**Hand-over after the customer visit: servomotor for feed axes**

The customer builds machine-tool feeds and robot joints. They want an AC synchronous servomotor, 6000 a year, in the middle of the market: price counts, but so does a stopped machine.

**Performance**
- 16 N m standing, without a time limit; 3.3 kW at 3000 rpm; 50 N m for a few seconds.
- Rotor inertia up to 36 kg cm², because the axes reverse all day.
- 1500 N sideways at the middle of the shaft end, for 12,000 hours at full speed.
- The axes are balanced, so nothing has to be held with the power off.

**What it mates with**
- Flange IEC 60072 FF215: spigot 180 j6, 4 high; four 14 mm holes on a 215 circle for M12. Run-out to the shaft is 0.1 mm at most.
- Plain shaft end 38 k6 × 80, with an M12 centre hole.
- The customer's 400 V inverter, which reads a two-pole resolver and a winding temperature sensor.
- Existing cables with M23 plugs, six-pole for power and twelve-pole for signals. Either cable must be able to leave to either side, set by hand on site.

**Room and mass**
- No more than 240 mm behind the flange face.
- Nothing higher than 140 mm above the shaft's axis.
- 21 kg at most, since one fitter lifts it with a simple hoist.

**Surroundings**
- Dust and splashed coolant: IP64.
- Air up to 40 °C, with no fan and no cooling water. The motor bolts to a steel plate of at least 450 × 370 × 30 mm.

**Our side**
We are a motor works. Our lathes hold a 180 mm diameter within a band of 0.028 mm. The budget covers one large press tool for this size.

## Design

## What the axis asks of the motor

- Torque at speed: 3300 W / 314 rad/s = 10.5 N m. Standing at 16 N m sets the heat; 50 N m sets the peak current and the keys.
- The bearing centres lie 23 and 143.5 mm behind the flange face, and the side load acts 40 mm in front of it. The front bearing carries 1500 × 183.5 / 120.5 = 2280 N, the rear one 780 N.
- Without a fan, the heat leaves through the flange and the motor's own surface.

## Short, wide and without a jacket

The M12 bolts sit 76 mm from both centre planes. A 192 mm square leaves 13 mm between each hole and the flats. Corner reliefs, with walls 64 mm from the axis, keep the bolts within reach from behind.

| Choice | Taken | Alternative | Why it loses |
|---|---|---|---|
| Body | Bare stator stack clamped between two shields | 5 mm cast jacket round the stack | Adds 0.5 kg, a casting to bore and another joint in the heat path |
| Active size | Bore 97, iron 54 long | Bore 79, iron 82 long, using all 240 mm | Less inertia, but the stack weighs 0.14 kg per mm: 28 mm add 4 kg and break the 21 kg limit |
| Poles | Six, 150 Hz at 3000 rpm | Four | Half as much flux again per pole: the yoke needs 15 mm instead of 10, so most of the holes that lighten the iron go, which adds 0.5 kg, and the longer winding heads lose more heat |
| Cogging | Magnets in three rows, each 3.33° on | Skewed slots | Liners and machine-drawn coils want straight slots |
| Fixed bearing | Rear | Front | Shaft growth would then shift the resolver's rotor in its stator |

## Torque and heat

At 16 N m the shear on the bore is 16 / (2π × 0.0485² × 0.054) = 20 kPa; at 50 N m it is 63 kPa. There are 36 slots with parallel 5 mm teeth. Eighteen coils of 26 turns give 156 turns and 0.40 ohm a phase.

I estimate 1.55 N m per ampere, so standing torque takes 10.3 A. At the peak the teeth begin to saturate, so 50 N m takes about 36 A instead of 32. The warm winding loses 3 × 0.40 × 10.3² × 1.47 = 187 W. At an estimated 0.49 K/W to the plate and air, that is a rise of 92 K; class F allows 105 K.

## A light rotor that stays together

Eighteen NdFeB segments, 4 mm thick, sit between ribs on the core under a 0.4 mm glass band. The running gap is 0.6 mm. At 3000 rpm a row of six pulls the band with 0.126 kg × 314² × 0.0455 m / 2π = 90 N, or 12.5 MPa; cured glass banding bears several hundred.

Six 15 mm holes through the core save 4.7 kg cm². Without them the rotor would pass 36.

The core is pressed on the shaft. Two keys set the rows' offset and back up the press fit. At 50 N m each takes 1250 N on 42 × 3 mm, or 10 MPa, where about 100 is usual.

## Keeping shaft and flange true

The front bearing is a 6208 on a 40 mm seat, just behind the 38 mm shaft end. Its hub reaches into the ring of winding heads, which saves length. The outer ring slides, and a wave washer preloads it with 240 N. An O-ring in the seat stops it creeping. With a catalogue rating of 32.5 kN it lasts (32.5 / 2.28)³ × 10⁶ / 180,000 = 16,000 hours. The rear 6205 holds the shaft both ways. With the preload it carries about 0.9 kN, and at 14 kN rated it lasts (14 / 0.9)³ × 10⁶ / 180,000 = 21,000 hours.

Four round sheets at each end of the stack form a 178 mm register, ground true to the bore. The shields are bored 178.016, and each register is ground 0.007 to 0.025 mm smaller than its own shield's measured bore, so a stack and its two shields stay together.

Shaft bending is highest at the front bearing: 94.5 N m on 40 mm gives 15 MPa. Even tripled by notches, that stays well under the 250 MPa or so that C45 bears in endless reversed bending.

Four M8 tie screws at 10 N m pull about 6 kN each. With a friction of 0.1 at a radius of 90 mm, the joints then hold 4 × 6250 × 0.1 × 0.09 = 225 N m against the 50.

## Dust, splashes and cables

Shaped O-rings seal both stack joints. Baked varnish and paint seal the stack, and copper rings seal the tie screws' heads. The bearing's own seals close the shaft.

An upright M23 barrel, 30 mm long, would leave 14 mm under the height limit for the plug. Angled swivel receptacles therefore stand on top, their flanges sunk almost flush and their centres 46 mm apart. Three 1.5 mm² phase leads and the earth lead have service loops, so the receptacle is wired above its seat and then lowered. Resolver and sensor leads end in a keyed socket under the lid.

## What each piece is made of

| Piece | Material | Process | What it asks of the shape |
|---|---|---|---|
| Front and rear shield, feedback housing | Aluminium A380 | Die-cast, turned, milled, drilled | Draft of 0.8 to 3°, about 0.5 mm stock on turned faces |
| Lid | Aluminium A380 | Die-cast, not machined | A gasket takes up the face's errors |
| Stator, register and rotor sheets | M400-50A, 0.5 mm | Stamped in one progressive die | The rotor sheet comes out of the stator's bore; a switched punch cuts the round sheets |
| Stack bars | Stainless 304 | Sawn, welded in | A groove in two sides of the stack |
| Slot liners, wedges | PET | Die-cut and formed; sawn profile | Constant section |
| Shaft | Steel C45 | Turned, ground | Reliefs at the shoulders |
| Balance plates | Aluminium 5052-H32 | Stamped, bored | Flat disc |
| Resolver clamps | Steel S355 | Stamped, zinc plated | Flat plate |
| Lid gasket | Nitrile foam | Die-cut | Flat ring |

Bearings, circlips, magnets, resolver, connectors, seals, keys and screws are bought.

## Assembly against the magnets' pull

1. Stack, weld and bake the sheets. Draw in the coils, impregnate, then grind both registers from the bore, each to fit its own shield.
2. Build and balance the rotor, and press it into the rear shield's bearing.
3. Lower the stack over the rotor on four guide rods through the tie holes. Fit the front shield and the tie screws, then gauge the flange's run-out to the shaft.
4. Fit resolver, feedback housing and connectors. Zero the resolver, then close the lid.

With the lid off, the resolver's clamps and the plug are within reach. Changing the rear bearing means drawing the stack off, so it needs the guide rods again.

## Check against the brief

| Target | Verdict |
|---|---|
| 16 N m standing at 40 °C | To be tested; 92 K estimated. A thinner bracket or a warm gearbox lowers the rating |
| 3.3 kW at 3000 rpm, 50 N m peak | To be tested; 36 A for seconds goes through 30 A contacts, so the makers of receptacle and plug must release that overload, or contacts with a higher rating must replace them |
| Inertia 36 kg cm² | Met by calculation: 32 |
| 1500 N for 12,000 h | Bearing fatigue met: 16,000 h; grease life to be tested |
| 240 mm behind the flange | Met: 212 |
| 140 mm above the axis | Met: 125 |
| 21 kg | Met: 17 nominal, 18.6 as the sum of the pieces |
| Spigot 180 j6 | Met by sorting: the lathe needs ±0.014, which reaches 0.003 mm below the lower limit of 180 − 0.011 = 179.989 mm. Every spigot is gauged and those under that limit are rejected, which costs some shields |
| Hole circle, shaft end | Met: four 14 mm holes on 215 mm; 38.002 to 38.018 mm, which is k6, × 80 with an M12 centre hole |
| Run-out 0.1 mm | Missed in the worst case. With registers ground to one size for all shields, their play alone could tilt the face by 0.09 mm across the spigot and 0.11 mm across the bolt circle. Each register is therefore ground to its own shield's measured bore with 0.025 mm play at most, which leaves 215 × 0.025 / 120.5 = 0.045 mm; the bearings' play in their seats, up to 0.042 mm in front and 0.032 mm behind, can add 215 × 0.037 / 120.5 = 0.066 mm, which makes 0.111 mm, and the stack's faces a share not yet measured, so every motor's run-out is gauged too and those over 0.1 mm are held back |
| Inverter, resolver, sensor, M23 plugs | Met in voltage, resolver poles and plug sizes; the line voltage is about 280 V at 3000 rpm without load, by estimate. The customer has still to say whether the inverter reads a KTY84-130 and feeds the resolver 7 V at 10 kHz, and how the cables' pins are assigned |
| Cables to either side | Met. The power plug cannot point rearward, where the signal connector stands; the plugged signal connector turns only about 95° each way |
| IP64 | To be tested; there is no lip seal, so the shaft is not closed against an oil-filled gearbox. The lid's gasket is nitrile foam, because EPDM would swell in the mineral oil of many coolants |
| 6000 a year, one large press tool | Tool met: one die makes all three sheets, in 108 strokes a motor or 648,000 a year. Whether the matched grinding keeps pace has to be timed |
| Nothing to hold with the power off | Met: no brake is fitted, and two power contacts stay free |
| Middle price | Not costed; pieces, grinding and rejected shields have to be priced before release |

## Flange not yet true in every motor

The share of the stack's faces in the run-out has to be measured on the first stacks. It decides how many motors the gauge holds back. The bearing seats need closer fits in any case, which the model doesn't have: H6 in front and JS6 behind would bring the 0.111 mm down to 0.093 mm, and leave 0.007 mm for the stack's faces. The gauges for spigot and run-out must be in use before the first delivery.

design.py (build123d, millimetres) builds the pieces and their assembly, and ends with product, the parts list, where each made piece names the folder of its shop programs. Its other words: bodies: what moves as one, the first standing still; joins: how the copies of a body hold; joints: a tree, each at 0 in the pose drawn; after: joints that move first; holds_by: the pair that keeps a setting, or hand, or load; flexible: thin and springy; stops: copies that meet at the end of a range; cables: drawn only; order: each copy with the way it comes from, and how far; show: about six seconds of the product at work; stands: false if it is held, hung or bolted down; mounted: what a wall, door or bench holds; carries: the load of its use; yearly: how many are made in a year; spec: the ratings, loads, sizes and flows of such a product; drives: what moves each axis; tools: tool points with their payload; tolerances: datums, sizes and fits that matter, by piece. Part 1 of 2:

FILE: design.py
"""Three-phase synchronous servomotor without a housing: 6 poles, 16 N m, 3000 rpm, resolver, IP64.

Pieces are built about the motor's axis, z, which points from the shaft end to the lid; y is up.
"""
import math
from functools import cache

from build123d import *


# ---- Frame, and the stations along the axis from the flange face
FRAME = 192
HALF = FRAME / 2
RELIEF_AT, RELIEF_R = 64, 12  # corner reliefs for the mounting bolts: their walls from the axis, their root
STACK_EDGE_R, SHIELD_EDGE_R = 3, 4
FRONT_L, STACK_L, REAR_L, HOUSING_L = 46, 50, 59, 43
STACK_AT = FRONT_L
REAR_AT = STACK_AT + STACK_L
HOUSING_AT = REAR_AT + REAR_L
GASKET_T, GASKET_GAP = 1.5, 1  # foam, squeezed by a third
LID_AT = HOUSING_AT + HOUSING_L + GASKET_GAP

# ---- Die castings
STOCK = 0.5  # on faces that are machined
DRAFT_OUT, DRAFT_IN, DRAFT_PIN, DRAFT_LOW = 0.8, 1.3, 1.3, 3  # outer walls, rooms, core pins, low features
WALL, ROOT_R, SMALL_R, LEAD_IN = 4, 1.5, 0.8, 0.5
RIB_T, RIB_H = 3, 9

# ---- Flange: IEC 60072 FF215
FLANGE_T, FLANGE_D, FLANGE_ROOT_R = 11, 242, 2
CORNER_T, FLANGE_RIM = 7, 2  # each corner is one solid plate from the wall to a rim, and seats an ISO 7092 washer for M12 all round
SPIGOT_D, SPIGOT_H = 180, 4
MOUNT_CIRCLE, MOUNT_D, MOUNT_CORE_D = 215, 14, 9.5
FLANGE_WEB = 3  # the front shield's floor outside the spigot
DISH_D, DISH_RIM_Z, DISH_HUB_Z = 168, 4, 3
HUB_FACE_D, HUB_FACE_Z = 103, 1

# ---- Joint between each shield and the stack
REGISTER_D, REGISTER_H = 178, 2  # the round sheets at each end of the stack; their rims are ground true to its bore
REGISTER_BORE, REGISTER_DEPTH = REGISTER_D + 0.016, REGISTER_H + 0.5  # each register is ground to its own shield's measured bore: this keeps the shaft square to the flange
SHIELD_WALL, ROOM_CORNER_R, BOSS_BLEND_R = 5.7, 3.5, 2.8  # at the joint face
PAD_R = 14  # behind each corner relief the wall swells to a pad; these and the tie screws' bosses are bored as the register
CORD, CORD_SLOT, CORD_DEPTH = 2, 2.5, 1.6  # O-rings, squeezed by a fifth, and their grooves
CORD_INSET, CORD_CORNER_R = 3.3, 6  # the stack's O-rings follow the frame
TIE_AT, TIE_M, TIE_L, TIE_BOSS_R = (85, -43), 8, 110, 7
TIE_HOLE = 8.6  # a close fit on the guide rods of 8.5 that bring the stack over the magnets
TIE_SEAT_Z, TIE_SEAT_D, TIE_POCKET_D, TIE_HEAD_BOSS_R = 44, 13, 15.2, 10  # in the rear shield
TIE_SEAL = (8.2, 12, 1)  # DIN 7603: the tie screws pass inside the O-rings, so their heads are sealed
TIE_THREAD, TIE_DRILLED = 18, 22
DOWEL_AT, DOWEL_D, DOWEL_L, DOWEL_OUT, DOWEL_BOSS_R = (88.5, 30), 3, 12, 5, 3.3  # ISO 8752: it clocks the stack, and earths it by the bare edges of its punched hole
DOWEL_WALL, DOWEL_TAPER, DOWEL_SLOT = 0.6, 0.6, 0.36
DOWEL_DRILLED = DOWEL_L - DOWEL_OUT  # the pin stands on the hole's floor
EAR_HOLES = [((80.5, 48.5), 18), ((85, -31), 9), ((85.5, -54), 8)]  # place and diameter: they lighten the iron outside the yoke
DIAGONALS = (45, 135, 225, 315)

# ---- Bearings (bore, outside, width) and their rings
FRONT_BEARING, FRONT_RACE_D = (40, 80, 18), 52  # 6208
FRONT_SEAT_D = FRONT_BEARING[1] + 0.02  # G6: this outer ring slides as the shaft grows
REAR_BEARING, REAR_RACE_D = (25, 52, 15), 33.6  # 6205-2RS
FRONT_CLIP = dict(t=2.5, lug=8.5, b=7, hole=3, groove=83.5, gap=10)  # DIN 472 80 x 2.5
REAR_CLIP = dict(t=2, lug=6.7, b=4.7, hole=2.5, groove=55, gap=7.6)  # DIN 472 52 x 2
SHAFT_CLIP = dict(t=1.2, lug=4.4, b=3, hole=2, wide=4, groove=23.9, gap=4.2)  # DIN 471 25 x 1.2
FRONT_CLIP_SLOT, REAR_CLIP_SLOT, SHAFT_CLIP_SLOT = 2.65, 2.15, 1.3
FRONT_CLIP_AT, BEARING_LEAD_IN = 7.5, 1
SUPPORT_RING = (63, 79.8, 1)  # DIN 988
WAVES, WAVE_ID, WAVE_OD, WAVE_T, WAVE_H = 4, 70, 79.4, 0.8, 3  # 4.7 high when free, so it presses with 240 N
SUPPORT_AT = FRONT_CLIP_AT + FRONT_CLIP["t"]
WAVE_AT = SUPPORT_AT + SUPPORT_RING[2]
FRONT_BEARING_AT = WAVE_AT + WAVE_H
SEAT_RING_AT, SEAT_GROOVE_D = FRONT_BEARING_AT + 4, FRONT_BEARING[1] + 2 * CORD_DEPTH  # an O-ring seals the sliding seat and keeps the outer ring from creeping
FRONT_HUB_D, FRONT_HUB_Z, FRONT_FLOOR_Z = 90, 34, 7.5  # the floor lies behind the dish

# ---- Rear shield, from its joint face
LAND_D, LAND_H = 172, 0.5  # the machined face under the feedback housing
REAR_FLOOR_Z = 54.5
REAR_HUB_D, REAR_HUB_Z = 62, 33
REAR_SEAT_Z, SHOULDER_D = 55, 45  # the bearing's shoulder
REAR_BEARING_Z = REAR_SEAT_Z - REAR_BEARING[2]
RESOLVER_SEAT_Z, RESOLVER_BOSS_D, RESOLVER_BOSS_Z = 61, 59, 75
PILOT_D, PILOT_T, PILOT_H, PILOT_PLAY, PILOT_LEAD_IN = 120, 3, 3, 0.12, 0.3
HOUSING_RING_D = 123  # middle of the cord
PASSAGE_AT, PASSAGE_D = (16, -43), 10  # for the temperature sensor's leads, far from the phases' leads
GROMMET_BORE, GROMMET_D, GROMMET_LIP, GROMMET_BARB = 6, 14, 1.5, 0.5
EARTH_AT, EARTH_Z, EARTH_BOSS_R = (24, 52), 47, 4.2
EARTH_M, EARTH_L, EARTH_THREAD, EARTH_DRILLED = 4, 8, 7, 9
LUG_T, LUG_L, LUG_TUBE, LOCK_WASHER_T = 1.6, 14, 4.2, 0.9
SOCKET_AT, SOCKET_Z, SOCKET_BOSS_R, SOCKET_THREAD, SOCKET_DRILLED = (49, -8), 64, 3.5, 6.5, 7.5  # the feedback socket's screw and boss
SOCKET, SOCKET_OFFSET, SOCKET_FOOT, SOCKET_FOOT_T = (11, 16, 9), 9.5, 8, 2.5
PLUG_NOSE, PLUG_GRIP, PLUG_PLAY = (9, 10, 7), 7, 0.1

# ---- Feedback housing and lid
HOUSING_HALF, HOUSING_FLAT, HOUSING_VALLEY = 75.5, 38, 51.5
HOUSING_EDGE_R, HOUSING_VALLEY_R = 4, 8
HOUSING_WALL, HOUSING_FLOOR = 3.2, 3.5
HOUSING_SCREW_AT, HOUSING_M, HOUSING_SCREW_L, HOUSING_HOLE = (69, 32), 5, 45, 5.5
NOTCH_R, NOTCH_DEPTH, NOTCH_ANGLE = 5.5, 8, 70  # pockets for the screws' heads, open over the corner by this angle
HOUSING_THREAD, HOUSING_DRILLED, HOUSING_BOSS_R = 11.5, 14, 5  # in the rear shield
LID_SCREW_AT, LID_M, LID_SCREW_L, LID_HOLE, LID_BOSS_R = (62, -38), 4, 16, 5, 6
LID_THREAD, LID_DRILLED, LID_CORE_D, LID_BOSS_CORE_D = 8, 11, 8, 7.5
LID_COLLAR_D, GASKET_HOLE = 7.4, 7.8  # the screws clamp the lid's collars on the rim
LID_H, LID_CROSS_H, LID_ARM_EDGE, LID_WALL = 9, 13, -24, 3  # the raised cross leaves the screws their corners
TAB_L, TAB_T, TAB_H, TAB_PLAY = 16, 2, 3, 0.3

# ---- Connectors: M23 x 1, angled
POWER_AT, SIGNAL_AT = 125, 171
POWER_SEAT, SIGNAL_SEAT = 93, 72.5  # floors of the flanges' pockets, above the axis
POWER_RISE, SIGNAL_RISE = 20.5, 35
BASE, BASE_R, BASE_T, BASE_PLAY = (39, 27), 4, 3, 0.1  # a four-screw flange, sunk flush; its pocket takes the swivel's torque
BASE_PITCHES, BASE_M, BASE_SCREW_L, BASE_HOLE, BASE_SINK_D = (30, 18), 3, 8, 3.4, 6.72  # ISO 10642, clear of the barrel
BASE_THREAD, BASE_DRILLED, BASE_WALL, BASE_RIB = 5.8, 6.6, 4.5, 9  # blind, in two ribs under the wall
BASE_SPIGOT, BASE_BORE, LEAD_HOLE = 5.5, 14, 18.25  # the spigot lines the drilled hole, and its round mouth keeps the leads off that edge
BASE_CORD, BASE_RING_D, BASE_RING_SLOT, BASE_RING_DEPTH = 1.5, 22.5, 2, 1.2
ELBOW_D, CAP_D, CAP_T, NECK_D, COLLAR_H, ELBOW_BORE = 25, 25.6, 1.5, 18, 4.5, 17
POWER_TOP, SIGNAL_TOP, POWER_ROOT_D, SIGNAL_ROOT_D = 11.7, 10.5, 22.6, 20.2  # the cap above the barrel's axis; the barrel where it leaves the elbow
BARREL_D, BARREL_NECK_D, BARREL_L, MOUTH_D, MOUTH_DEPTH = 23, 20.5, 30, 19, 14
POWER_PIN_R = 5.3
POWER_PINS = {"U": 1, "V": 2, "PE": 3, "W": 6}  # numbered clockwise round the mouth, with the key between 1 and 2
SWIVEL = 270
POWER_SWIVEL = (-SWIVEL, 0)  # from rearward round by one side and the front to the other: the signal elbow stands before the rearward mouth
SIGNAL_SWIVEL = (-SWIVEL / 2, SWIVEL / 2)

# ---- Stator
SHEET = 0.5
IRON_AT, IRON_L = STACK_AT - REGISTER_H, STACK_L + 2 * REGISTER_H
SHEETS, REGISTER_SHEETS = round(STACK_L / SHEET), round(REGISTER_H / SHEET)
BAR, BAR_PLAY, BAR_SETBACK = 2, 0.1, SHEET  # the welded bar along the middle of each side ends short of both joint faces
BAR_L = STACK_L - 2 * BAR_SETBACK
POLES, SLOTS, BORE_D = 6, 36, 97
SLOT_ANGLE = 360 / SLOTS
TOOTH, SLOT_MOUTH, SLOT_START, SLOT_CENTRE = 5, 2.2, 50.3, 71  # SLOT_CENTRE: of the round bottom
LINER_T, LINER_CUFF, LINER_PLAY = 0.25, 3, 0.02
LINER_L, LINED = IRON_L + 2 * LINER_CUFF, LINER_PLAY + LINER_T
WEDGE_T, WEDGE_H, WEDGE_R = 0.5, 4.5, 0.3  # a U inside the liner, which it laps by its legs
COIL_PITCH = 5  # slots
PHASES = {"U": 0, "V": 4, "W": 2}  # first slot
TURNS = 26  # a coil
WINDING = {"U": (3, 0.95, 318), "V": (4, 0.8, 298), "W": (3, 0.9, 283)}  # wires in hand, their diameter, mean turn: 0.40 ohm in each phase
PAPER_T, PAPER_PROUD, PAPER_START, PAPER_BORE, PAPER_ANGLE = 0.25, 3.5, 0.5, 98, 0.3  # PAPER_START: from the iron; PAPER_ANGLE: what a fold between two slots takes
COIL_STRAIGHT, COIL_NECK, COIL_BEND_R = 3.5, 8.5, 6  # beyond the iron
NECK_Z = IRON_L / 2 + COIL_STRAIGHT  # this and the next from the middle of the iron
HEAD_Z = NECK_Z + COIL_NECK + 2 * PAPER_T
HEAD_H, OUTER_HEAD_H = 9, 14.5
TIERS = {"W": (51, 62.5), "V": (62.5 + PAPER_T, 75), "U": (75 + PAPER_T, 82.5)}  # radii of the heads; each has 100 mm2 or more, like the necks
HEADS = {"W": (HEAD_Z, HEAD_Z + HEAD_H), "V": (HEAD_Z, HEAD_Z + HEAD_H), "U": (NECK_Z, NECK_Z + OUTER_HEAD_H)}  # U lies low, outside the others' necks
PAPER_END = HEAD_Z + HEAD_H + PAPER_PROUD
SENSOR_D, SENSOR_L, SPLICE_D, SPLICE_L = 5, 18, 7, 16
LABEL = (48, 26, 0.2)

# ---- Rotor
CORE_D, CORE_BORE, CORE_HOLE_D, CORE_HOLE_R = 87, 40, 15, 32.5
MARK_D, MARK_R = 2.5, 28  # index holes beside the first pair of keyways
MAGNET_T, MAGNET_ARC, MAGNET_ROWS, GLUE = 4, 50, 3, 0.04
ROW_L, ROW_SKEW = IRON_L / MAGNET_ROWS, SLOT_ANGLE / MAGNET_ROWS
ROW_SHEETS, MAGNET_L = round(ROW_L / SHEET), ROW_L - 0.3  # a pack is counted to half a sheet, so its magnets are shorter
NIB_W, NIB_H = 7.3, 0.8  # ribs between the magnets
BAND_T = 0.4  # leaves a running gap of 0.6
BALANCE_D, BALANCE_T = 94, 4
KEY_W, KEY_H, KEY_L, KEY_SHAFT_DEPTH, KEY_CORE_DEPTH, KEY_PLAY = 8, 7, 50, 4, 3.3, 0.1  # DIN 6885 A
KEY_TURNS = (90, 270)  # two keys, for balance
ROW_TURN = 360 / POLES + ROW_SKEW  # each pack sits on the next pair of keyways

# ---- Resolver, size 21
RESOLVER_D, RESOLVER_BODY_D, RESOLVER_BACK_D, RESOLVER_L = 52.4, 52.37, 47, 26  # the H7 seat, and the body of 2.062 inch
RESOLVER_BORE, RESOLVER_ROTOR_D, RESOLVER_GAP = 17, 32.4, 0.3
RESOLVER_AT = REAR_AT + RESOLVER_SEAT_Z
CLAMP_ANGLES, CLAMP_R, CLAMP_BOSS_R = (30, 150, 270), 31, 3.5
CLAMP_SIZE, CLAMP_NOSE, CLAMP_T, CLAMP_HOLE = (12, 9), 7, 2.5, 3.4
HEEL_R, HEEL_H, HEEL_L = 33.5, 0.5, 1.5  # each clamp bridges from a raised heel to the resolver, so its screw always squeezes
CLAMP_FACE_Z = RESOLVER_BOSS_Z - HEEL_H
CLAMP_M, CLAMP_SCREW_L, CLAMP_THREAD, CLAMP_DRILLED = 3, 8, 7.5, 9.5
NUT_M, NUT_PITCH, NUT_AF, NUT_HEX_H, NUT_H, NUT_COLLAR_D = 16, 1.5, 24, 14.8, 19.6, 22.6  # ISO 10511

# ---- Shaft: end to DIN 748, centre hole to DIN 332
END_D, END_L, END_CHAMFER = 38, 80, 1.5
END_FIT = 0.01  # the middle of k6
CENTRE_M, CENTRE_THREAD, CENTRE_DRILLED, CENTRE_CONE_D = 12, 28, 37, 15
UNDERCUT_W, NARROW_UNDERCUT_W, UNDERCUT_DEPTH = 2, 1.1, 0.3  # grinding reliefs at the shoulders
SHOULDER_OD, WAIST_D, REAR_CENTRE_D = 48, 32, 6
BEARING_FIT, CORE_FIT, BALANCE_FIT = 0.01, 0.06, 0.09  # interference on the diameter; the plates keep 0.04 of theirs at 120 C
BALANCE_BORE = CORE_BORE + CORE_FIT - BALANCE_FIT
FRONT_SHOULDER_AT = FRONT_BEARING_AT + FRONT_BEARING[2]
CORE_AT, IRON_MIDDLE = IRON_AT - BALANCE_T, IRON_AT + IRON_L / 2
CORE_END = IRON_AT + IRON_L + BALANCE_T + 2  # the plain seat runs on, so the rear plate goes home on packs of any length
REAR_BEARING_AT = REAR_AT + REAR_BEARING_Z
SHAFT_CLIP_AT = REAR_AT + REAR_SEAT_Z
NUT_AT = RESOLVER_AT + RESOLVER_L
THREAD_AT, THREAD_RELIEF, THREAD_RELIEF_D = NUT_AT - 1, 3, 13.7
SHAFT_END = NUT_AT + NUT_H + 3

# ---- Threads: pitch, tap drill; cap screws: head diameter, key
COARSE = {3: (0.5, 2.5), 4: (0.7, 3.3), 5: (0.8, 4.2), 8: (1.25, 6.8), 12: (1.75, 10.2)}
CAP_HEADS = {3: (5.5, 2.5), 4: (7, 3), 5: (8.5, 4), 8: (13, 6)}
DRILL_POINT = 140

BOTTOM = (Align.CENTER, Align.CENTER, Align.MIN)
TOP = (Align.CENTER, Align.CENTER, Align.MAX)


# ==== Shared shapes

def polar(radius, angle):
    return radius * math.cos(math.radians(angle)), radius * math.sin(math.radians(angle))


def slope(height, angle):
    return height * math.tan(math.radians(angle))


def four(point):
    """A point, and its copies a quarter turn apart."""
    x, y = point[:2]
    return [(x, y, *point[2:]), (-y, x, *point[2:]), (-x, -y, *point[2:]), (y, -x, *point[2:])]


def all_round(corners):
    """The corners of one quadrant, repeated round the axis."""
    return [four(corner)[k] for k in range(4) for corner in corners]


TIES = four(TIE_AT)
BASE_SCREWS = [(x * BASE_PITCHES[0] / 2, y * BASE_PITCHES[1] / 2) for x, y in ((1, 1), (-1, 1), (-1, -1), (1, -1))]
MOUNTS = [polar(MOUNT_CIRCLE / 2, a) for a in DIAGONALS]
CLAMPS = [polar(CLAMP_R, a) for a in CLAMP_ANGLES]
CORE_HOLES = [polar(CORE_HOLE_R, k * 360 / POLES) for k in range(POLES)]
MARKS = [polar(MARK_R, a) for a in KEY_TURNS]


def outline(corners):
    """A closed figure through (x, y) or (x, y, corner radius), anticlockwise."""
    with BuildSketch() as figure:
        with BuildLine():
            Polyline([c[:2] for c in corners], close=True)
        make_face()
        for radius in {c[2] for c in corners if len(c) > 2}:
            spots = [Vector(c[:2]) for c in corners if c[2:] == (radius,)]
            fillet(figure.vertices().filter_by(lambda v: any((Vector(v) - s).length < 1e-4 for s in spots)), radius)
    return figure.sketch


def section(*corners):
    """Half a section through the axis, from (radius, z) or (radius, z, corner radius)."""
    return Plane.XZ * outline(corners)


def disc(radius, at=(0, 0)):
    with BuildSketch() as figure:
        with Locations(at):
            Circle(radius)
    return figure.sketch


def drafted(figure, start, end, angle, edge=0):
    """A prism that narrows by its draft from z = start to z = end, where its edge may be rounded."""
    with BuildPart() as prism:
        extrude(figure, amount=abs(end - start), taper=angle)
        if edge:
            fillet(prism.edges().group_by(Axis.Z)[-1], edge)
        if end < start:
            mirror(about=Plane.XY, mode=Mode.REPLACE)
    return Pos(0, 0, start) * prism.part


def boss(radius, floor, tip, angle=DRAFT_IN):
    """A drafted boss, given by its tip, with a fillet where it stands on the floor."""
    foot, under = radius + slope(abs(tip - floor), angle), floor - math.copysign(0.5, tip - floor)
    with BuildPart() as part:
        revolve(section((0, under), (foot + 2 * ROOT_R, under), (foot + 2 * ROOT_R, floor), (foot, floor, ROOT_R), (radius, tip), (0, tip)), Axis.Z)
    return part.part


def rib(inner, outer, floor, tip):
    """A radial rib along x, with draft and root fillets."""
    foot, under = RIB_T / 2 + slope(abs(tip - floor), DRAFT_LOW), floor - math.copysign(0.5, tip - floor)
    side = [(foot + 2 * ROOT_R, under), (foot + 2 * ROOT_R, floor), (foot, floor, ROOT_R), (RIB_T / 2, tip, 1)]
    with BuildPart() as part:
        extrude(Plane.YZ.offset(inner) * outline(side + [(-c[0], *c[1:]) for c in reversed(side)]), amount=outer - inner, dir=(1, 0, 0))
    return part.part


def core_pin(d, start, end, *edge):
    """A cored hole, d across at z = start; the edge of its floor may be rounded."""
    with BuildPart() as pin:
        revolve(section((0, start), (d / 2, start), (d / 2 - slope(abs(end - start), DRAFT_PIN), end, *edge), (0, end)), Axis.Z)
    return pin.part


def blind_hole(d, depth):
    """A drilled hole below z = 0."""
    with BuildPart() as hole:
        revolve(section((0, 0), (0, -depth - slope(d / 2, 90 - DRILL_POINT / 2)), (d / 2, -depth), (d / 2, 0)), Axis.Z)
    return hole.part


def tapped(m, thread, drilled):
    with BuildPart() as hole:
        add(blind_hole(COARSE[m][1], drilled))
        Cylinder(m / 2, thread, align=TOP)
    return hole.part


def ring(inner_d, outer_d, start, end):
    with BuildPart() as part:
        revolve(section((inner_d / 2, start), (outer_d / 2, start), (outer_d / 2, end), (inner_d / 2, end)), Axis.Z)
    return part.part


def frame(edge_r, inset=0.0):
    """The square frame with its corner reliefs, or a line that follows it further in."""
    flat, wall = HALF - inset, RELIEF_AT - inset
    return outline(all_round([(flat, wall, edge_r), (wall, wall, RELIEF_R + inset), (wall, flat, edge_r)]))


def cord_path():
    return frame(CORD_CORNER_R, CORD_INSET).face().outer_wire()


# ==== End shields

def shield_room():
    """The room for the winding head, between the bosses of the tie screws and the dowel."""
    flat, wall = HALF - SHIELD_WALL, RELIEF_AT - SHIELD_WALL
    with BuildSketch() as room:
        add(outline(all_round([(flat, wall, ROOM_CORNER_R), (wall, wall, PAD_R), (wall, flat, ROOM_CORNER_R)])))
        with Locations(*TIES):
            Circle(TIE_BOSS_R, mode=Mode.SUBTRACT)
        with Locations(DOWEL_AT):
            Circle(DOWEL_BOSS_R, mode=Mode.SUBTRACT)
        fillet(room.vertices().filter_by(lambda v: kinked(room, v)), BOSS_BLEND_R)
    return room.sketch


def kinked(figure, vertex):
    """Whether two edges of a figure meet at an angle there."""
    ways = [e.tangent_at(end) for e in figure.edges() for end in (0, 1) if (e.position_at(end) - Vector(vertex)).length < 1e-4]
    return abs(ways[0].dot(ways[1])) < 0.999


def joint_cuts():
    """What is machined at a shield's joint face, z = 0, with the stack toward +z: face, register, O-ring groove, dowel hole."""
    r, inner = REGISTER_BORE / 2, REGISTER_D / 2 - 2
    with BuildSketch() as groove:
        add(frame(CORD_CORNER_R + CORD_SLOT / 2, CORD_INSET - CORD_SLOT / 2))
        add(frame(CORD_CORNER_R - CORD_SLOT / 2, CORD_INSET + CORD_SLOT / 2), mode=Mode.SUBTRACT)
    with BuildPart() as cuts:
        revolve(section((inner, -REGISTER_DEPTH), (r, -REGISTER_DEPTH), (r, -LEAD_IN), (r + LEAD_IN, 0), (FRAME, 0), (FRAME, 2 * STOCK), (inner, 2 * STOCK)), Axis.Z)
        extrude(groove.sketch, amount=-CORD_DEPTH)
        with Locations(DOWEL_AT):
            add(blind_hole(DOWEL_D, DOWEL_DRILLED))
    return cuts.part


def flange_outline(inset):
    with BuildSketch() as figure:
        Rectangle(FRAME - 2 * inset, FRAME - 2 * inset)
        Circle(FLANGE_D / 2 - inset, mode=Mode.INTERSECT)
    return figure.sketch


def corner_recess():
    """Behind a corner of the flange: at the rim's thickness it would cast porous where it joins the wall."""
    with BuildSketch() as recess:
        add(outline([(RELIEF_AT, RELIEF_AT, RELIEF_R), (HALF, RELIEF_AT), (HALF, HALF), (RELIEF_AT, HALF)]))
        add(flange_outline(FLANGE_RIM), mode=Mode.INTERSECT)
        fillet(recess.vertices().filter_by(lambda v: kinked(recess, v)), ROOM_CORNER_R)
    return recess.sketch


@cache
def front_casting():
    joint, bore, waist, dish = FRONT_L + STOCK, FRONT_BEARING[1] / 2 - 0.3, FRONT_HUB_Z / 2, DISH_D / 2
    with BuildPart() as casting:
        with Locations((0, 0, -STOCK)):
            Cylinder(FLANGE_D / 2 + WALL, FLANGE_T + STOCK, align=BOTTOM)
        add(drafted(frame(SHIELD_EDGE_R), -STOCK, joint, DRAFT_OUT))
        fillet(casting.faces().filter_by(Plane.XY).sort_by(Axis.Z)[1].inner_wires()[0].edges(), FLANGE_ROOT_R)
        add(drafted(flange_outline(0.02), -STOCK, joint, DRAFT_OUT), mode=Mode.INTERSECT)
        with PolarLocations(0, 4):
            add(drafted(corner_recess(), FLANGE_T + FLANGE_ROOT_R, CORNER_T, DRAFT_LOW, 1), mode=Mode.SUBTRACT)
        add(drafted(shield_room(), joint, FLANGE_WEB, DRAFT_IN, ROOT_R), mode=Mode.SUBTRACT)
        revolve(section((0, 0), (dish + FRONT_FLOOR_Z, 0), (dish, FRONT_FLOOR_Z), (0, FRONT_FLOOR_Z)), Axis.Z)  # the floor behind the dish
        add(boss(FRONT_HUB_D / 2, FRONT_FLOOR_Z, FRONT_HUB_Z, DRAFT_IN))
        with PolarLocations(0, 4, DIAGONALS[0]):  # ribs from the hub toward the mounting bolts
            add(rib(FRONT_HUB_D / 2, dish, FRONT_FLOOR_Z, FRONT_FLOOR_Z + RIB_H))
            add(rib(dish, REGISTER_D / 2 + 1, FLANGE_WEB, FRONT_FLOOR_Z + RIB_H))
        # Spigot, dished face and hub
        add(boss(SPIGOT_D / 2 + STOCK, -STOCK, -SPIGOT_H - STOCK, DRAFT_LOW))
        revolve(section((0, -SPIGOT_H - STOCK), (DISH_D / 2, -SPIGOT_H - STOCK), (DISH_D / 2 - 0.7, DISH_RIM_Z, ROOT_R), (HUB_FACE_D / 2 + 1.5, DISH_HUB_Z, ROOT_R),
                        (HUB_FACE_D / 2 - STOCK / 2, HUB_FACE_Z - STOCK), (0, HUB_FACE_Z - STOCK)), Axis.Z, mode=Mode.SUBTRACT)
        add([core_pin(2 * bore, 0, waist), core_pin(2 * bore, FRONT_HUB_Z, waist)], mode=Mode.SUBTRACT)
        with Locations(*MOUNTS):
            add(core_pin(MOUNT_CORE_D, CORNER_T, -STOCK), mode=Mode.SUBTRACT)
        with Locations(*TIES):
            add(core_pin(COARSE[TIE_M][1] - 0.2, joint, DISH_RIM_Z + 2, SMALL_R), mode=Mode.SUBTRACT)
    return casting.part


def make_front_shield():
    seat, spigot, out = FRONT_SEAT_D / 2, SPIGOT_D / 2, -SPIGOT_H - 2 * STOCK
    with BuildPart() as shield:
        add(front_casting())
        # Flange face and spigot
        revolve(section((DISH_D / 2 - 2, out), (FRAME, out), (FRAME, 0), (spigot, 0), (spigot, LEAD_IN - SPIGOT_H), (spigot - LEAD_IN, -SPIGOT_H), (DISH_D / 2 - 2, -SPIGOT_H)), Axis.Z, mode=Mode.SUBTRACT)
        # Hub face, bearing bore, and the grooves for circlip and O-ring
        revolve(section((0, 0), (HUB_FACE_D / 2 + 2, 0), (HUB_FACE_D / 2 + 2, HUB_FACE_Z), (seat + LEAD_IN, HUB_FACE_Z), (seat, HUB_FACE_Z + LEAD_IN),
                        (seat, FRONT_HUB_Z - BEARING_LEAD_IN), (seat + BEARING_LEAD_IN, FRONT_HUB_Z), (0, FRONT_HUB_Z)), Axis.Z, mode=Mode.SUBTRACT)
        add(ring(seat, FRONT_CLIP["groove"], FRONT_CLIP_AT, FRONT_CLIP_AT + FRONT_CLIP_SLOT), mode=Mode.SUBTRACT)
        add(ring(seat, SEAT_GROOVE_D, SEAT_RING_AT - CORD_SLOT / 2, SEAT_RING_AT + CORD_SLOT / 2), mode=Mode.SUBTRACT)
        with Locations((0, 0, FRONT_L)):
            add(joint_cuts(), mode=Mode.SUBTRACT)
        with Locations(*MOUNTS):
            Cylinder(MOUNT_D / 2, FLANGE_T, align=BOTTOM, mode=Mode.SUBTRACT)
        with Locations(*[(x, y, FRONT_L) for x, y in TIES]):
            add(tapped(TIE_M, TIE_THREAD, TIE_DRILLED), mode=Mode.SUBTRACT)
    return shield.part


def on_top(height, z):
    """A connector's place: its z points up, its y toward the flange."""
    return Plane((0, height, z), x_dir=(1, 0, 0), z_dir=(0, 1, 0))


def connector_seat():
    """The flange's pocket with its floor on z = 0, the hole for spigot and leads, and the blind threads."""
    with BuildPart() as cuts:
        with BuildSketch():
            RectangleRounded(BASE[0] + 2 * BASE_PLAY, BASE[1] + 2 * BASE_PLAY, BASE_R + BASE_PLAY)
        extrude(amount=BASE_T + 1)
        Cylinder(LEAD_HOLE / 2, BASE_RIB + 1, align=TOP)
        with Locations(*BASE_SCREWS):
            add(tapped(BASE_M, BASE_THREAD, BASE_DRILLED))
    return cuts.part


def connector_pad(seat, floor, z):
    """A thicker wall from the floor to past the connector at z, with a rib under each pair of screws."""
    x, half, wall, crest = BASE_PITCHES[0] / 2, BASE_M + 0.5, seat - BASE_WALL, seat - BASE_RIB
    side = [(x - half - 0.5, wall, ROOT_R), (x - half, crest, 2), (x + half, crest, 2), (x + half + 1.5, HALF)]
    return drafted(outline([(-c[0], *c[1:]) for c in reversed(side)] + side), floor, z + math.copysign(BASE[1] / 2 + 1, z - floor), DRAFT_IN)


@cache
def rear_casting():
    back, land, crown = REAR_L - LAND_H, REAR_L + STOCK, RESOLVER_BOSS_Z + STOCK
    bore, pilot = REAR_BEARING[1] - 0.6, PILOT_D / 2
    with BuildPart() as room:
        add(drafted(shield_room(), -STOCK, REAR_FLOOR_Z, DRAFT_IN, ROOT_R))
        add(boss(REAR_HUB_D / 2, REAR_FLOOR_Z, REAR_HUB_Z, DRAFT_LOW), mode=Mode.SUBTRACT)
        for places, radius, z in ((TIES, TIE_HEAD_BOSS_R, TIE_SEAT_Z - WALL), (four(HOUSING_SCREW_AT), HOUSING_BOSS_R, REAR_L - HOUSING_DRILLED - WALL), ([EARTH_AT], EARTH_BOSS_R, EARTH_Z - STOCK)):
            with Locations(*places):
                add(boss(radius, REAR_FLOOR_Z, z, DRAFT_LOW), mode=Mode.SUBTRACT)
        with PolarLocations(0, 4, DIAGONALS[0]):
            add(rib(REAR_HUB_D / 2, REGISTER_D / 2 + 1, REAR_FLOOR_Z, REAR_FLOOR_Z - RIB_H), mode=Mode.SUBTRACT)
        add(connector_pad(POWER_SEAT, REAR_FLOOR_Z, POWER_AT - REAR_AT), mode=Mode.SUBTRACT)
    with BuildSketch() as resolver_boss:
        Circle(RESOLVER_BOSS_D / 2 + 0.7)
        with PolarLocations(CLAMP_R, 3, CLAMP_ANGLES[0]):
            SlotCenterPoint((0, 0), (HEEL_L, 0), 2 * (CLAMP_BOSS_R + 0.7))
        fillet(resolver_boss.vertices().filter_by(lambda v: kinked(resolver_boss, v)), ROOT_R)
    with BuildPart() as casting:
        add(drafted(frame(SHIELD_EDGE_R), -STOCK, back, DRAFT_OUT, ROOT_R))
        add(room.part, mode=Mode.SUBTRACT)
        # Land and pilot for the feedback housing, bosses for the resolver and its socket
        revolve(section((pilot - 2 * PILOT_T, back - 1), (LAND_D / 2, back - 1), (LAND_D / 2, land), (pilot + STOCK + 0.2, land, SMALL_R), (pilot + STOCK, land + PILOT_H), (pilot - PILOT_T, land + PILOT_H),
                        (pilot - PILOT_T - 0.3, back, SMALL_R), (pilot - 2 * PILOT_T, back)), Axis.Z)
        add(drafted(resolver_boss.sketch, back, crown, 2.3))
        with Locations(SOCKET_AT):
            add(boss(SOCKET_BOSS_R, back, SOCKET_Z, DRAFT_LOW))
        add([core_pin(bore, REAR_HUB_Z, REAR_SEAT_Z - STOCK, SMALL_R), core_pin(SHOULDER_D + 0.2, REAR_SEAT_Z - STOCK, REAR_L), core_pin(SHOULDER_D + 0.2, RESOLVER_SEAT_Z + STOCK, REAR_L - 3),
             core_pin(RESOLVER_D - 0.6, crown, RESOLVER_SEAT_Z + STOCK, SMALL_R)], mode=Mode.SUBTRACT)
        with Locations(*TIES):
            add([core_pin(TIE_POCKET_D, land, TIE_SEAT_Z + STOCK, SMALL_R), core_pin(TIE_M, TIE_SEAT_Z + STOCK, TIE_SEAT_Z / 2), core_pin(TIE_M, -STOCK, TIE_SEAT_Z / 2)], mode=Mode.SUBTRACT)
        with Locations(*four(HOUSING_SCREW_AT)):
            add(core_pin(COARSE[HOUSING_M][1] - STOCK, land, land - HOUSING_THREAD), mode=Mode.SUBTRACT)
        with Locations((*PASSAGE_AT, REAR_FLOOR_Z)):
            Cylinder(PASSAGE_D / 2, back - REAR_FLOOR_Z, align=BOTTOM, mode=Mode.SUBTRACT)
    return casting.part


def make_rear_shield():
    seat, pilot, pilot_top = REAR_BEARING[1] / 2, (PILOT_D - PILOT_PLAY) / 2, REAR_L + PILOT_H
    with BuildPart() as shield:
        add(rear_casting())
        add(joint_cuts().mirror(Plane.XY), mode=Mode.SUBTRACT)
        # Bearing seat and circlip groove
        revolve(section((0, REAR_HUB_Z), (seat + BEARING_LEAD_IN, REAR_HUB_Z), (seat, REAR_HUB_Z + BEARING_LEAD_IN), (seat, REAR_SEAT_Z), (0, REAR_SEAT_Z)), Axis.Z, mode=Mode.SUBTRACT)
        add(ring(seat, REAR_CLIP["groove"], REAR_BEARING_Z - REAR_CLIP_SLOT, REAR_BEARING_Z), mode=Mode.SUBTRACT)
        # Resolver seat, the face of its boss, and the clamps' heels
        revolve(section((0, RESOLVER_SEAT_Z), (RESOLVER_D / 2, RESOLVER_SEAT_Z), (RESOLVER_D / 2, CLAMP_FACE_Z - LEAD_IN), (RESOLVER_D / 2 + LEAD_IN, CLAMP_FACE_Z), (HEEL_R - HEEL_H, CLAMP_FACE_Z),
                        (HEEL_R, RESOLVER_BOSS_Z), (pilot, RESOLVER_BOSS_Z), (pilot, RESOLVER_BOSS_Z + 1), (0, RESOLVER_BOSS_Z + 1)), Axis.Z, mode=Mode.SUBTRACT)
        # The tie screws' holes, and the spot faces for their sealing rings
        with Locations(*[(x, y, TIE_SEAT_Z) for x, y in TIES]):
            Cylinder(TIE_HOLE / 2, REAR_L, align=TOP, mode=Mode.SUBTRACT)
            Cylinder(TIE_SEAT_D / 2, 2 * STOCK, align=BOTTOM, mode=Mode.SUBTRACT)
        # Land, pilot and O-ring groove
        revolve(section((pilot, REAR_L), (HALF, REAR_L), (HALF, pilot_top + 1), (pilot - 2 * PILOT_T, pilot_top + 1), (pilot - 2 * PILOT_T, pilot_top),
                        (pilot - LEAD_IN, pilot_top), (pilot, pilot_top - LEAD_IN)), Axis.Z, mode=Mode.SUBTRACT)
        add(ring(HOUSING_RING_D - CORD_SLOT, HOUSING_RING_D + CORD_SLOT, REAR_L - CORD_DEPTH, REAR_L), mode=Mode.SUBTRACT)
        with Locations(*[(x, y, REAR_L) for x, y in four(HOUSING_SCREW_AT)]):
            add(tapped(HOUSING_M, HOUSING_THREAD, HOUSING_DRILLED), mode=Mode.SUBTRACT)
        with Locations(*[(x, y, CLAMP_FACE_Z) for x, y in CLAMPS]):
            add(tapped(CLAMP_M, CLAMP_THREAD, CLAMP_DRILLED), mode=Mode.SUBTRACT)
        with Locations((*SOCKET_AT, SOCKET_Z)):
            add(tapped(CLAMP_M, SOCKET_THREAD, SOCKET_DRILLED), mode=Mode.SUBTRACT)
        with Locations(Location((*EARTH_AT, EARTH_Z), (180, 0, 0))):
            Cylinder(EARTH_BOSS_R + 2, 1, align=BOTTOM, mode=Mode.SUBTRACT)  # bare spot face for the earth lug
            add(tapped(EARTH_M, EARTH_THREAD, EARTH_DRILLED), mode=Mode.SUBTRACT)
        with Locations(on_top(POWER_SEAT, POWER_AT - REAR_AT)):
            add(connector_seat(), mode=Mode.SUBTRACT)
    return shield.part


# ==== Feedback housing and lid

RIM_INSET = slope(HOUSING_L + STOCK, DRAFT_OUT)  # the housing narrows by this toward the lid


def housing_outline(inset=0.0):
    with BuildSketch() as figure:
        add(outline(all_round([(HOUSING_HALF, HOUSING_FLAT, HOUSING_EDGE_R), (HOUSING_VALLEY, HOUSING_VALLEY, HOUSING_VALLEY_R), (HOUSING_FLAT, HOUSING_HALF, HOUSING_EDGE_R)])))
        if inset:
            offset(amount=-inset)
    return figure.sketch


def housing_room():
    """The opening at the rim: inside the wall, and inside the bosses of both sets of screws."""
    flat, valley = HOUSING_HALF - RIM_INSET - HOUSING_WALL, HOUSING_VALLEY - HOUSING_WALL
    x, y = (v - NOTCH_R - HOUSING_WALL for v in HOUSING_SCREW_AT)
    u, v = (w - LID_BOSS_R for w in four(LID_SCREW_AT)[1])
    return outline(all_round([(flat, y - 1, 3), (x, y + 0.5, 7), (x, y + 18.5, 3), (valley, valley, 12), (u + 11, v, 3), (u + 0.5, v, 5.5), (u, flat, 2.5)]))


def notch():
    """The pocket for a housing screw's head, open over the corner."""
    apex = Vector(HOUSING_SCREW_AT) - Vector(polar(NOTCH_R / math.sin(math.radians(NOTCH_ANGLE / 2)), NOTCH_ANGLE / 2))
    ends = [apex + Vector(polar(5 * NOTCH_R, a)) for a in (0, NOTCH_ANGLE)]
    return outline([(apex.X, apex.Y, NOTCH_R), *((p.X, p.Y) for p in ends)])


@cache
def housing_casting():
    rim, seat = HOUSING_L + STOCK, HOUSING_L - NOTCH_DEPTH
    with BuildPart() as room:
        add(drafted(housing_room(), rim, HOUSING_FLOOR, DRAFT_IN, ROOT_R))
        add(connector_pad(SIGNAL_SEAT, 0, SIGNAL_AT - HOUSING_AT), mode=Mode.SUBTRACT)
    with BuildPart() as casting:
        add(drafted(housing_outline(), -STOCK, rim, DRAFT_OUT))
        add(room.part, mode=Mode.SUBTRACT)
        add(core_pin(PILOT_D - 2 * STOCK, HOUSING_FLOOR, -STOCK), mode=Mode.SUBTRACT)
        with PolarLocations(0, 4):
            add(drafted(notch(), rim, seat, DRAFT_IN), mode=Mode.SUBTRACT)
        with Locations(*four(HOUSING_SCREW_AT)):
            add([core_pin(HOUSING_HOLE + 1, seat, seat / 2), core_pin(HOUSING_HOLE + 1, -STOCK, seat / 2)], mode=Mode.SUBTRACT)
        with Locations(*four(LID_SCREW_AT)):
            add([core_pin(COARSE[LID_M][1] - STOCK, rim, rim - LID_THREAD), core_pin(LID_BOSS_CORE_D, -STOCK, HOUSING_L - LID_DRILLED - WALL)], mode=Mode.SUBTRACT)
    return casting.part


def make_feedback_housing():
    with BuildPart() as housing:
        add(housing_casting())
        # Both joint faces, and the bore for the pilot
        revolve(section((0, -1), (HALF, -1), (HALF, 0), (PILOT_D / 2 + PILOT_LEAD_IN, 0), (PILOT_D / 2, PILOT_LEAD_IN), (PILOT_D / 2, HOUSING_FLOOR), (0, HOUSING_FLOOR)), Axis.Z, mode=Mode.SUBTRACT)
        with Locations((0, 0, HOUSING_L)):
            Cylinder(HALF, 1, align=BOTTOM, mode=Mode.SUBTRACT)
        with Locations(*[(x, y, HOUSING_L) for x, y in four(LID_SCREW_AT)]):
            add(tapped(LID_M, LID_THREAD, LID_DRILLED), mode=Mode.SUBTRACT)
        with Locations(on_top(SIGNAL_SEAT, SIGNAL_AT - HOUSING_AT)):
            add(connector_seat(), mode=Mode.SUBTRACT)
    return housing.part


def lid_corner(grown):
    """The low corner between two arms of the lid's cross."""
    x, y = -LID_ARM_EDGE - grown, HOUSING_FLAT - grown
    return outline([(x, y, 5 + grown), (HALF, y), (HALF, HALF), (x, HALF)])


def make_lid():
    ceiling, flat = LID_CROSS_H - LID_WALL, HOUSING_HALF - RIM_INSET - HOUSING_WALL - TAB_PLAY
    root, half = flat - TAB_T - 1, TAB_L / 2 + 0.5
    tab_rib = outline([(root, -half, 1), (HOUSING_HALF, -half), (HOUSING_HALF, half), (root, half, 1)])
    with BuildPart() as room:
        add(drafted(housing_room(), 0, ceiling, DRAFT_LOW, 1))
        with PolarLocations(0, 4):
            add(drafted(lid_corner(LID_WALL), ceiling, LID_H - LID_WALL, DRAFT_LOW, 1), mode=Mode.SUBTRACT)
            add(drafted(tab_rib, ceiling, 0, DRAFT_LOW), mode=Mode.SUBTRACT)
    with BuildSketch() as tab:
        with Locations((flat - TAB_T / 2, 0)):
            RectangleRounded(TAB_T, TAB_L - 2, 0.8)
    with BuildPart() as lid:
        add(drafted(housing_outline(RIM_INSET), 0, LID_CROSS_H, DRAFT_IN, 1))
        add(room.part, mode=Mode.SUBTRACT)
        with PolarLocations(0, 4):
            add(drafted(lid_corner(0), LID_CROSS_H, LID_H, DRAFT_LOW, 1), mode=Mode.SUBTRACT)
            add(drafted(tab.sketch, 0, -TAB_H - GASKET_GAP, DRAFT_LOW))  # centres the lid in the housing
        with Locations(*four(LID_SCREW_AT)):
            add(drafted(disc(LID_COLLAR_D / 2), 0, -GASKET_GAP, DRAFT_LOW))
            add([drafted(disc(LID_HOLE / 2), end, (LID_H - GASKET_GAP) / 2, DRAFT_LOW) for end in (-GASKET_GAP, LID_H)], mode=Mode.SUBTRACT)
        with Locations(*four((HOUSING_SCREW_AT[0] - 1.5, HOUSING_SCREW_AT[1]))):
            add(drafted(disc(LID_CORE_D / 2), 0, ceiling, DRAFT_LOW, SMALL_R), mode=Mode.SUBTRACT)
    return lid.part


def make_lid_gasket():
    """At its free thickness."""
    with BuildPart() as gasket:
        with BuildSketch():
            add(housing_outline(RIM_INSET))
            add(housing_room(), mode=Mode.SUBTRACT)
            with Locations(*four(LID_SCREW_AT)):
                Circle(GASKET_HOLE / 2, mode=Mode.SUBTRACT)
        extrude(amount=GASKET_T)
    return gasket.part


# ==== Stator

def slot_half_width(x, inset=0.0):
    """The teeth are parallel, so the slot opens outward by the slot angle."""
    half = math.radians(SLOT_ANGLE / 2)
    return (x * math.sin(half) - TOOTH / 2 - inset) / math.cos(half)


SLOT_BOTTOM_R = slot_half_width(SLOT_CENTRE) * math.cos(math.radians(SLOT_ANGLE / 2))


def bullet(start, start_half, end, end_half, tip):
    """A figure along x with a flat start and a round end."""
    with BuildSketch() as figure:
        with BuildLine():
            Polyline((end, end_half), (start, start_half), (start, -start_half), (end, -end_half))
            ThreePointArc((end, -end_half), (tip, 0), (end, end_half))
        make_face()
    return figure.sketch


def slot_figure(start, inset=0.0):
    """The slot along x, from x = start to its round bottom."""
    r = SLOT_BOTTOM_R - inset
    x, y = polar(r, 90 + SLOT_ANGLE / 2)
    return bullet(start, slot_half_width(start, inset), SLOT_CENTRE + x, y, SLOT_CENTRE + r)


def stack_outline():
    with BuildSketch() as figure:
        add(frame(STACK_EDGE_R))
        with Locations((HALF, 0), (-HALF, 0)):
            Rectangle(2 * BAR, BAR + BAR_PLAY, mode=Mode.SUBTRACT)
    return figure.sketch


SHEET_HOLES = [(p, d) for place, d in [(TIE_AT, TIE_HOLE), (DOWEL_AT, DOWEL_D), *EAR_HOLES] for p in four(place)]


def bore_and_slots():
    with BuildSketch() as figure:
        Circle(BORE_D / 2)
        with PolarLocations(0, SLOTS, SLOT_ANGLE / 2):
            add(slot_figure(SLOT_START))
        with PolarLocations(BORE_D / 2, SLOTS, SLOT_ANGLE / 2):
            Rectangle(2 * (SLOT_START + 1 - BORE_D / 2), SLOT_MOUTH)
    return figure.sketch


def make_stator_lamination():
    """Every second sheet may lie turned by a half, so that the strip's crown cancels and the stack's ends are parallel."""
    with BuildPart() as sheet:
        with BuildSketch():
            add(stack_outline())
            add(bore_and_slots(), mode=Mode.SUBTRACT)
            for place, d in SHEET_HOLES:
                with Locations(place):
                    Circle(d / 2, mode=Mode.SUBTRACT)
        extrude(amount=SHEET)
    return sheet.part


def make_register_lamination():
    """Four at each end of the stack centre the shield on the bore, and are active iron."""
    with BuildPart() as sheet:
        with BuildSketch():
            Circle(REGISTER_D / 2)
            add(bore_and_slots(), mode=Mode.SUBTRACT)
            for place, d in SHEET_HOLES:
                with Locations(place):
                    Circle(d / 2, mode=Mode.SUBTRACT)
        extrude(amount=SHEET)
    return sheet.part


def make_stack_bar():
    with BuildPart() as bar:
        Box(BAR, BAR, BAR_L, align=BOTTOM)
    return bar.part


def make_slot_liner():
    """Its legs reach down to the teeth's tips."""
    with BuildPart() as liner:
        with BuildSketch():
            add(slot_figure(SLOT_START + LINER_PLAY, LINER_PLAY))
            add(slot_figure(SLOT_START, LINED), mode=Mode.SUBTRACT)
        extrude(amount=LINER_L)
    return liner.part


def wedge_figure(inset):
    """The wedge's outside, or with its thickness as inset the room within it."""
    start, end, r = SLOT_START + inset, SLOT_START + WEDGE_H + inset, WEDGE_R + WEDGE_T - inset
    near, far = slot_half_width(start, LINED + inset), slot_half_width(end, LINED + inset)
    return outline([(start, -near, r), (end, -far), (end, far), (start, near, r)])


def make_slot_wedge():
    """Its back lies on the teeth's tips, and its legs between liner and wires."""
    with BuildPart() as wedge:
        with BuildSketch():
            add(wedge_figure(0))
            add(wedge_figure(WEDGE_T), mode=Mode.SUBTRACT)
        extrude(amount=LINER_L)
    return wedge.part


def sector(half_angle, *corners):
    """A section through (radius, z), swept to both sides of x."""
    with BuildPart() as part:
        revolve(Rot(0, 0, -half_angle) * section(*corners), Axis.Z, 2 * half_angle)
    return part.part


def neck_section(phase):
    """Past the cuff the wires spread over the slot's whole pitch, and make for their tier."""
    (inner, outer), top = TIERS[phase], NECK_Z + COIL_NECK
    start, end = SLOT_START + WEDGE_T, SLOT_CENTRE + SLOT_BOTTOM_R - LINED
    if phase == "U":
        return (start, NECK_Z), (outer, NECK_Z), (outer, top), (TIERS["V"][0], top)
    return (start, NECK_Z), (end, NECK_Z), (outer, top), (outer, HEAD_Z), (inner, HEAD_Z), (inner, top)


def coil(phase):
    """Through two slots, about the middle of the iron."""
    (inner, outer), (low, high) = TIERS[phase], HEADS[phase]
    side, spread = COIL_PITCH * SLOT_ANGLE / 2, SLOT_ANGLE / 2 - PAPER_ANGLE
    with BuildSketch() as in_slot:
        add([slot_figure(SLOT_START + WEDGE_H, LINED), wedge_figure(WEDGE_T)])
    with BuildPart() as end:
        add(sector(side + spread, (inner, low), (outer, low), (outer, high), (inner, high)))
        fillet(end.edges().filter_by(GeomType.LINE).group_by(Axis.Z)[-1], COIL_BEND_R)
        with PolarLocations(0, 2, -side, 4 * side):
            add(sector(spread, *neck_section(phase)))
    with BuildPart() as bundle:
        for turn in (-side, side):
            extrude(Rot(0, 0, turn) * in_slot.sketch, amount=NECK_Z, both=True)
        with Locations(Rot(0, 0, 0), Rot(180, 0, 0)):
            add(end.part)
    return bundle.part


def make_coil_u():
    return coil("U")


def make_coil_v():
    return coil("V")


def make_coil_w():
    return coil("W")


def hood(inset, inner, outer, low, high):
    """The room over a pair of slots of one phase, less an inset angle at both sides."""
    return sector(SLOT_ANGLE - inset, (inner, low), (outer, low), (outer, high), (inner, high))


def make_inner_separator():
    """Wraps phase W at one end: down between the cuffs, over its necks, under its heads, and up beyond them. The laps of its folds are left out"""
    start, bore, wall, outer = IRON_L / 2 + PAPER_START, PAPER_BORE / 2, TIERS["W"][1], TIERS["V"][1]
    with BuildPart() as paper:
        add(ring(PAPER_BORE, 2 * (wall + PAPER_T), HEAD_Z - PAPER_T, HEAD_Z))
        with PolarLocations(0, POLES, 180 / POLES):
            add(hood(0, bore, outer, start, HEAD_Z))
            add(sector(SLOT_ANGLE - PAPER_ANGLE, (bore - 1, start - 1), (outer - PAPER_T, start - 1), (outer - PAPER_T, HEAD_Z - PAPER_T), (wall, HEAD_Z - PAPER_T),
                       (wall, HEAD_Z + 1), (bore - 1, HEAD_Z + 1)), mode=Mode.SUBTRACT)
        add(ring(2 * wall, 2 * (wall + PAPER_T), HEAD_Z, PAPER_END))
    return paper.part

def make_outer_separator():
    """Wraps phase U at one end: down between the cuffs, over its necks, and as a collar inside its heads. The laps of its folds are left out"""
    start, bore, wall, top = IRON_L / 2 + PAPER_START, PAPER_BORE / 2, TIERS["U"][0], NECK_Z + COIL_NECK
    with BuildPart() as paper:
        add(ring(2 * (wall - PAPER_T), 2 * wall, start, PAPER_END))
        with PolarLocations(0, POLES, 180 / POLES):
            add(hood(0, bore, wall, start, top + PAPER_T))
            add(hood(PAPER_ANGLE, bore - 1, wall + 1, start - 1, top), mode=Mode.SUBTRACT)
    return paper.part


def capsule(d, length):
    with BuildPart() as part:
        Cylinder(d / 2, length, rotation=(0, 90, 0))
        fillet(part.edges().filter_by(GeomType.CIRCLE), d / 6)
    return part.part


def make_temperature_sensor():
    return capsule(SENSOR_D, SENSOR_L)


def make_star_point():
    return capsule(SPLICE_D, SPLICE_L)


def make_rating_plate():
    with BuildPart() as plate:
        with BuildSketch():
            RectangleRounded(*LABEL[:2], 1.5)
        extrude(amount=LABEL[2])
    return plate.part


# ==== Rotor

def shaft_steps():
    """Diameter, start and end of each step, from the shaft end to the resolver's nut."""
    return [(END_D + END_FIT, -END_L, 0), (FRONT_BEARING[0] + BEARING_FIT, 0, FRONT_SHOULDER_AT), (SHOULDER_OD, FRONT_SHOULDER_AT, CORE_AT), (CORE_BORE + CORE_FIT, CORE_AT, CORE_END),
            (WAIST_D, CORE_END, REAR_BEARING_AT), (REAR_BEARING[0] + BEARING_FIT, REAR_BEARING_AT, RESOLVER_AT), (RESOLVER_BORE - 0.02, RESOLVER_AT, THREAD_AT), (NUT_M, THREAD_AT, SHAFT_END)]


def shaft_grooves():
    """Diameter, start and end: the grinding reliefs, the circlip's groove and the thread's relief."""
    d = [step[0] for step in shaft_steps()]
    ends = ((d[0], -UNDERCUT_W, UNDERCUT_W), (d[1], FRONT_SHOULDER_AT - UNDERCUT_W, UNDERCUT_W), (d[3], CORE_AT, NARROW_UNDERCUT_W), (d[5], REAR_BEARING_AT, UNDERCUT_W), (d[6], RESOLVER_AT, UNDERCUT_W))
    reliefs = [(round(size - 2 * UNDERCUT_DEPTH, 1), z, z + width) for size, z, width in ends]
    return reliefs + [(SHAFT_CLIP["groove"], SHAFT_CLIP_AT, SHAFT_CLIP_AT + SHAFT_CLIP_SLOT), (THREAD_RELIEF_D, THREAD_AT - THREAD_RELIEF, THREAD_AT)]


def keyway_floor(turn):
    """A key's place: its x runs along the shaft, its z outward."""
    return Plane((*polar(CORE_BORE / 2 - KEY_SHAFT_DEPTH, turn), IRON_MIDDLE), x_dir=(0, 0, 1), z_dir=(*polar(1, turn), 0))


def shaft_profile(steps, stocks):
    """Radius and z along the shaft, each step with its lead-in, and with its stock for grinding."""
    points = []
    for k, ((d, start, end), stock) in enumerate(zip(steps, stocks)):
        front = END_CHAMFER if k == 0 else LEAD_IN * (d > steps[k - 1][0])
        back = 2 * LEAD_IN if k == len(steps) - 1 else LEAD_IN * (d > steps[k + 1][0] + 2 * LEAD_IN)
        r = d / 2 + stock
        points += [(d / 2 - front, start), (r, start + front + stock)] if front else [(r, start)]
        points += [(r, end - back - stock), (d / 2 - back, end)] if back else [(r, end)]
    return points


def make_shaft():
    with BuildPart() as shaft:
        steps = shaft_steps()
        revolve(section((0, -END_L), *shaft_profile(steps, [0] * len(steps)), (0, SHAFT_END)), Axis.Z)
        for d, start, end in shaft_grooves():
            add(ring(d, SHOULDER_OD + 2, start, end), mode=Mode.SUBTRACT)
        with BuildSketch(*map(keyway_floor, KEY_TURNS)):
            SlotOverall(KEY_L, KEY_W)
        extrude(amount=KEY_H, mode=Mode.SUBTRACT)
        with Locations(Location((0, 0, -END_L), (180, 0, 0))):
            add(tapped(CENTRE_M, CENTRE_THREAD, CENTRE_DRILLED), mode=Mode.SUBTRACT)
            Cone(0, CENTRE_CONE_D / 2, CENTRE_CONE_D / 2 / math.tan(math.radians(30)), align=TOP, mode=Mode.SUBTRACT)
        with Locations((0, 0, SHAFT_END)):
            Cone(0, REAR_CENTRE_D / 2, REAR_CENTRE_D / 2 / math.tan(math.radians(30)), align=TOP, mode=Mode.SUBTRACT)
    return shaft.part


def make_key():
    with BuildPart() as key:
        with BuildSketch():
            SlotOverall(KEY_L, KEY_W)
        extrude(amount=KEY_H)
        chamfer(key.edges().filter_by(Axis.Z, reverse=True), 0.3)
    return key.part


def core_notches():
    """A pair of keyways for each row of magnets: they set the skew, and carry the torque if the press fit gives."""
    with BuildSketch() as notches:
        for row in range(MAGNET_ROWS):
            with PolarLocations(CORE_BORE / 2, len(KEY_TURNS), KEY_TURNS[0] - row * ROW_TURN):
                RectangleRounded(2 * KEY_CORE_DEPTH, KEY_W + KEY_PLAY, 0.4)
    return notches.sketch


def make_rotor_lamination():
    with BuildPart() as sheet:
        with BuildSketch():
            Circle(CORE_D / 2)
            with PolarLocations(CORE_D / 2 - NIB_H, POLES, 180 / POLES):
                RectangleRounded(4 * NIB_H, NIB_W, 0.3)
            Circle(CORE_BORE / 2, mode=Mode.SUBTRACT)
            add(core_notches(), mode=Mode.SUBTRACT)
            with Locations(*CORE_HOLES):
                Circle(CORE_HOLE_D / 2, mode=Mode.SUBTRACT)  # less inertia
            with Locations(*MARKS):
                Circle(MARK_D / 2, mode=Mode.SUBTRACT)
        extrude(amount=SHEET)
    return sheet.part


def make_magnet():
    with BuildPart() as magnet:
        segment = section((CORE_D / 2 + GLUE, 0), (CORE_D / 2 + MAGNET_T, 0), (CORE_D / 2 + MAGNET_T, MAGNET_L), (CORE_D / 2 + GLUE, MAGNET_L))
        revolve(Rot(0, 0, -MAGNET_ARC / 2) * segment, Axis.Z, MAGNET_ARC)
    return magnet.part


def make_band():
    return ring(CORE_D + 2 * MAGNET_T + GLUE, CORE_D + 2 * (MAGNET_T + BAND_T), 0, IRON_L)


def make_balance_plate():
    """The holes that balance each rotor are left out"""
    with BuildPart() as plate:
        revolve(section((BALANCE_BORE / 2 + LEAD_IN, 0), (BALANCE_D / 2, 0), (BALANCE_D / 2, BALANCE_T), (BALANCE_BORE / 2, BALANCE_T), (BALANCE_BORE / 2, LEAD_IN)), Axis.Z)
    return plate.part


# ==== Bearings and their rings

def ball_track(size):
    """Radius of the balls' circle, and of a ball."""
    return (size[0] + size[1]) / 4, 0.15 * (size[1] - size[0])


def inner_ring(size, race_d):
    track, ball = ball_track(size)
    with BuildPart() as part:
        add(ring(size[0], race_d, 0, size[2]))
        chamfer(part.edges().filter_by(GeomType.CIRCLE).filter_by(lambda e: e.radius < size[0] / 2 + 0.1), 0.5)
        with Locations((0, 0, size[2] / 2)):
            Torus(track, ball + 0.02, mode=Mode.SUBTRACT)
    return part.part


def outer_ring(size, race_d):
    """With a seal set back in each face, and its balls and cage as one ring"""
    (track, ball), r, w = ball_track(size), size[1] / 2, size[2]
    lip, rim = race_d / 2 + 0.1, r - (race_d - size[0]) / 2
    with BuildPart() as part:
        revolve(section((lip, 0.5), (rim, 0.5), (rim, 0), (r - 0.5, 0), (r, 0.5), (r, w - 0.5), (r - 0.5, w), (rim, w), (rim, w - 0.5), (lip, w - 0.5),
                        (lip, w - 1.5), (rim, w - 1.5), (rim, 1.5), (lip, 1.5)), Axis.Z)
        with Locations((0, 0, w / 2)):
            Torus(track, ball)
    return part.part
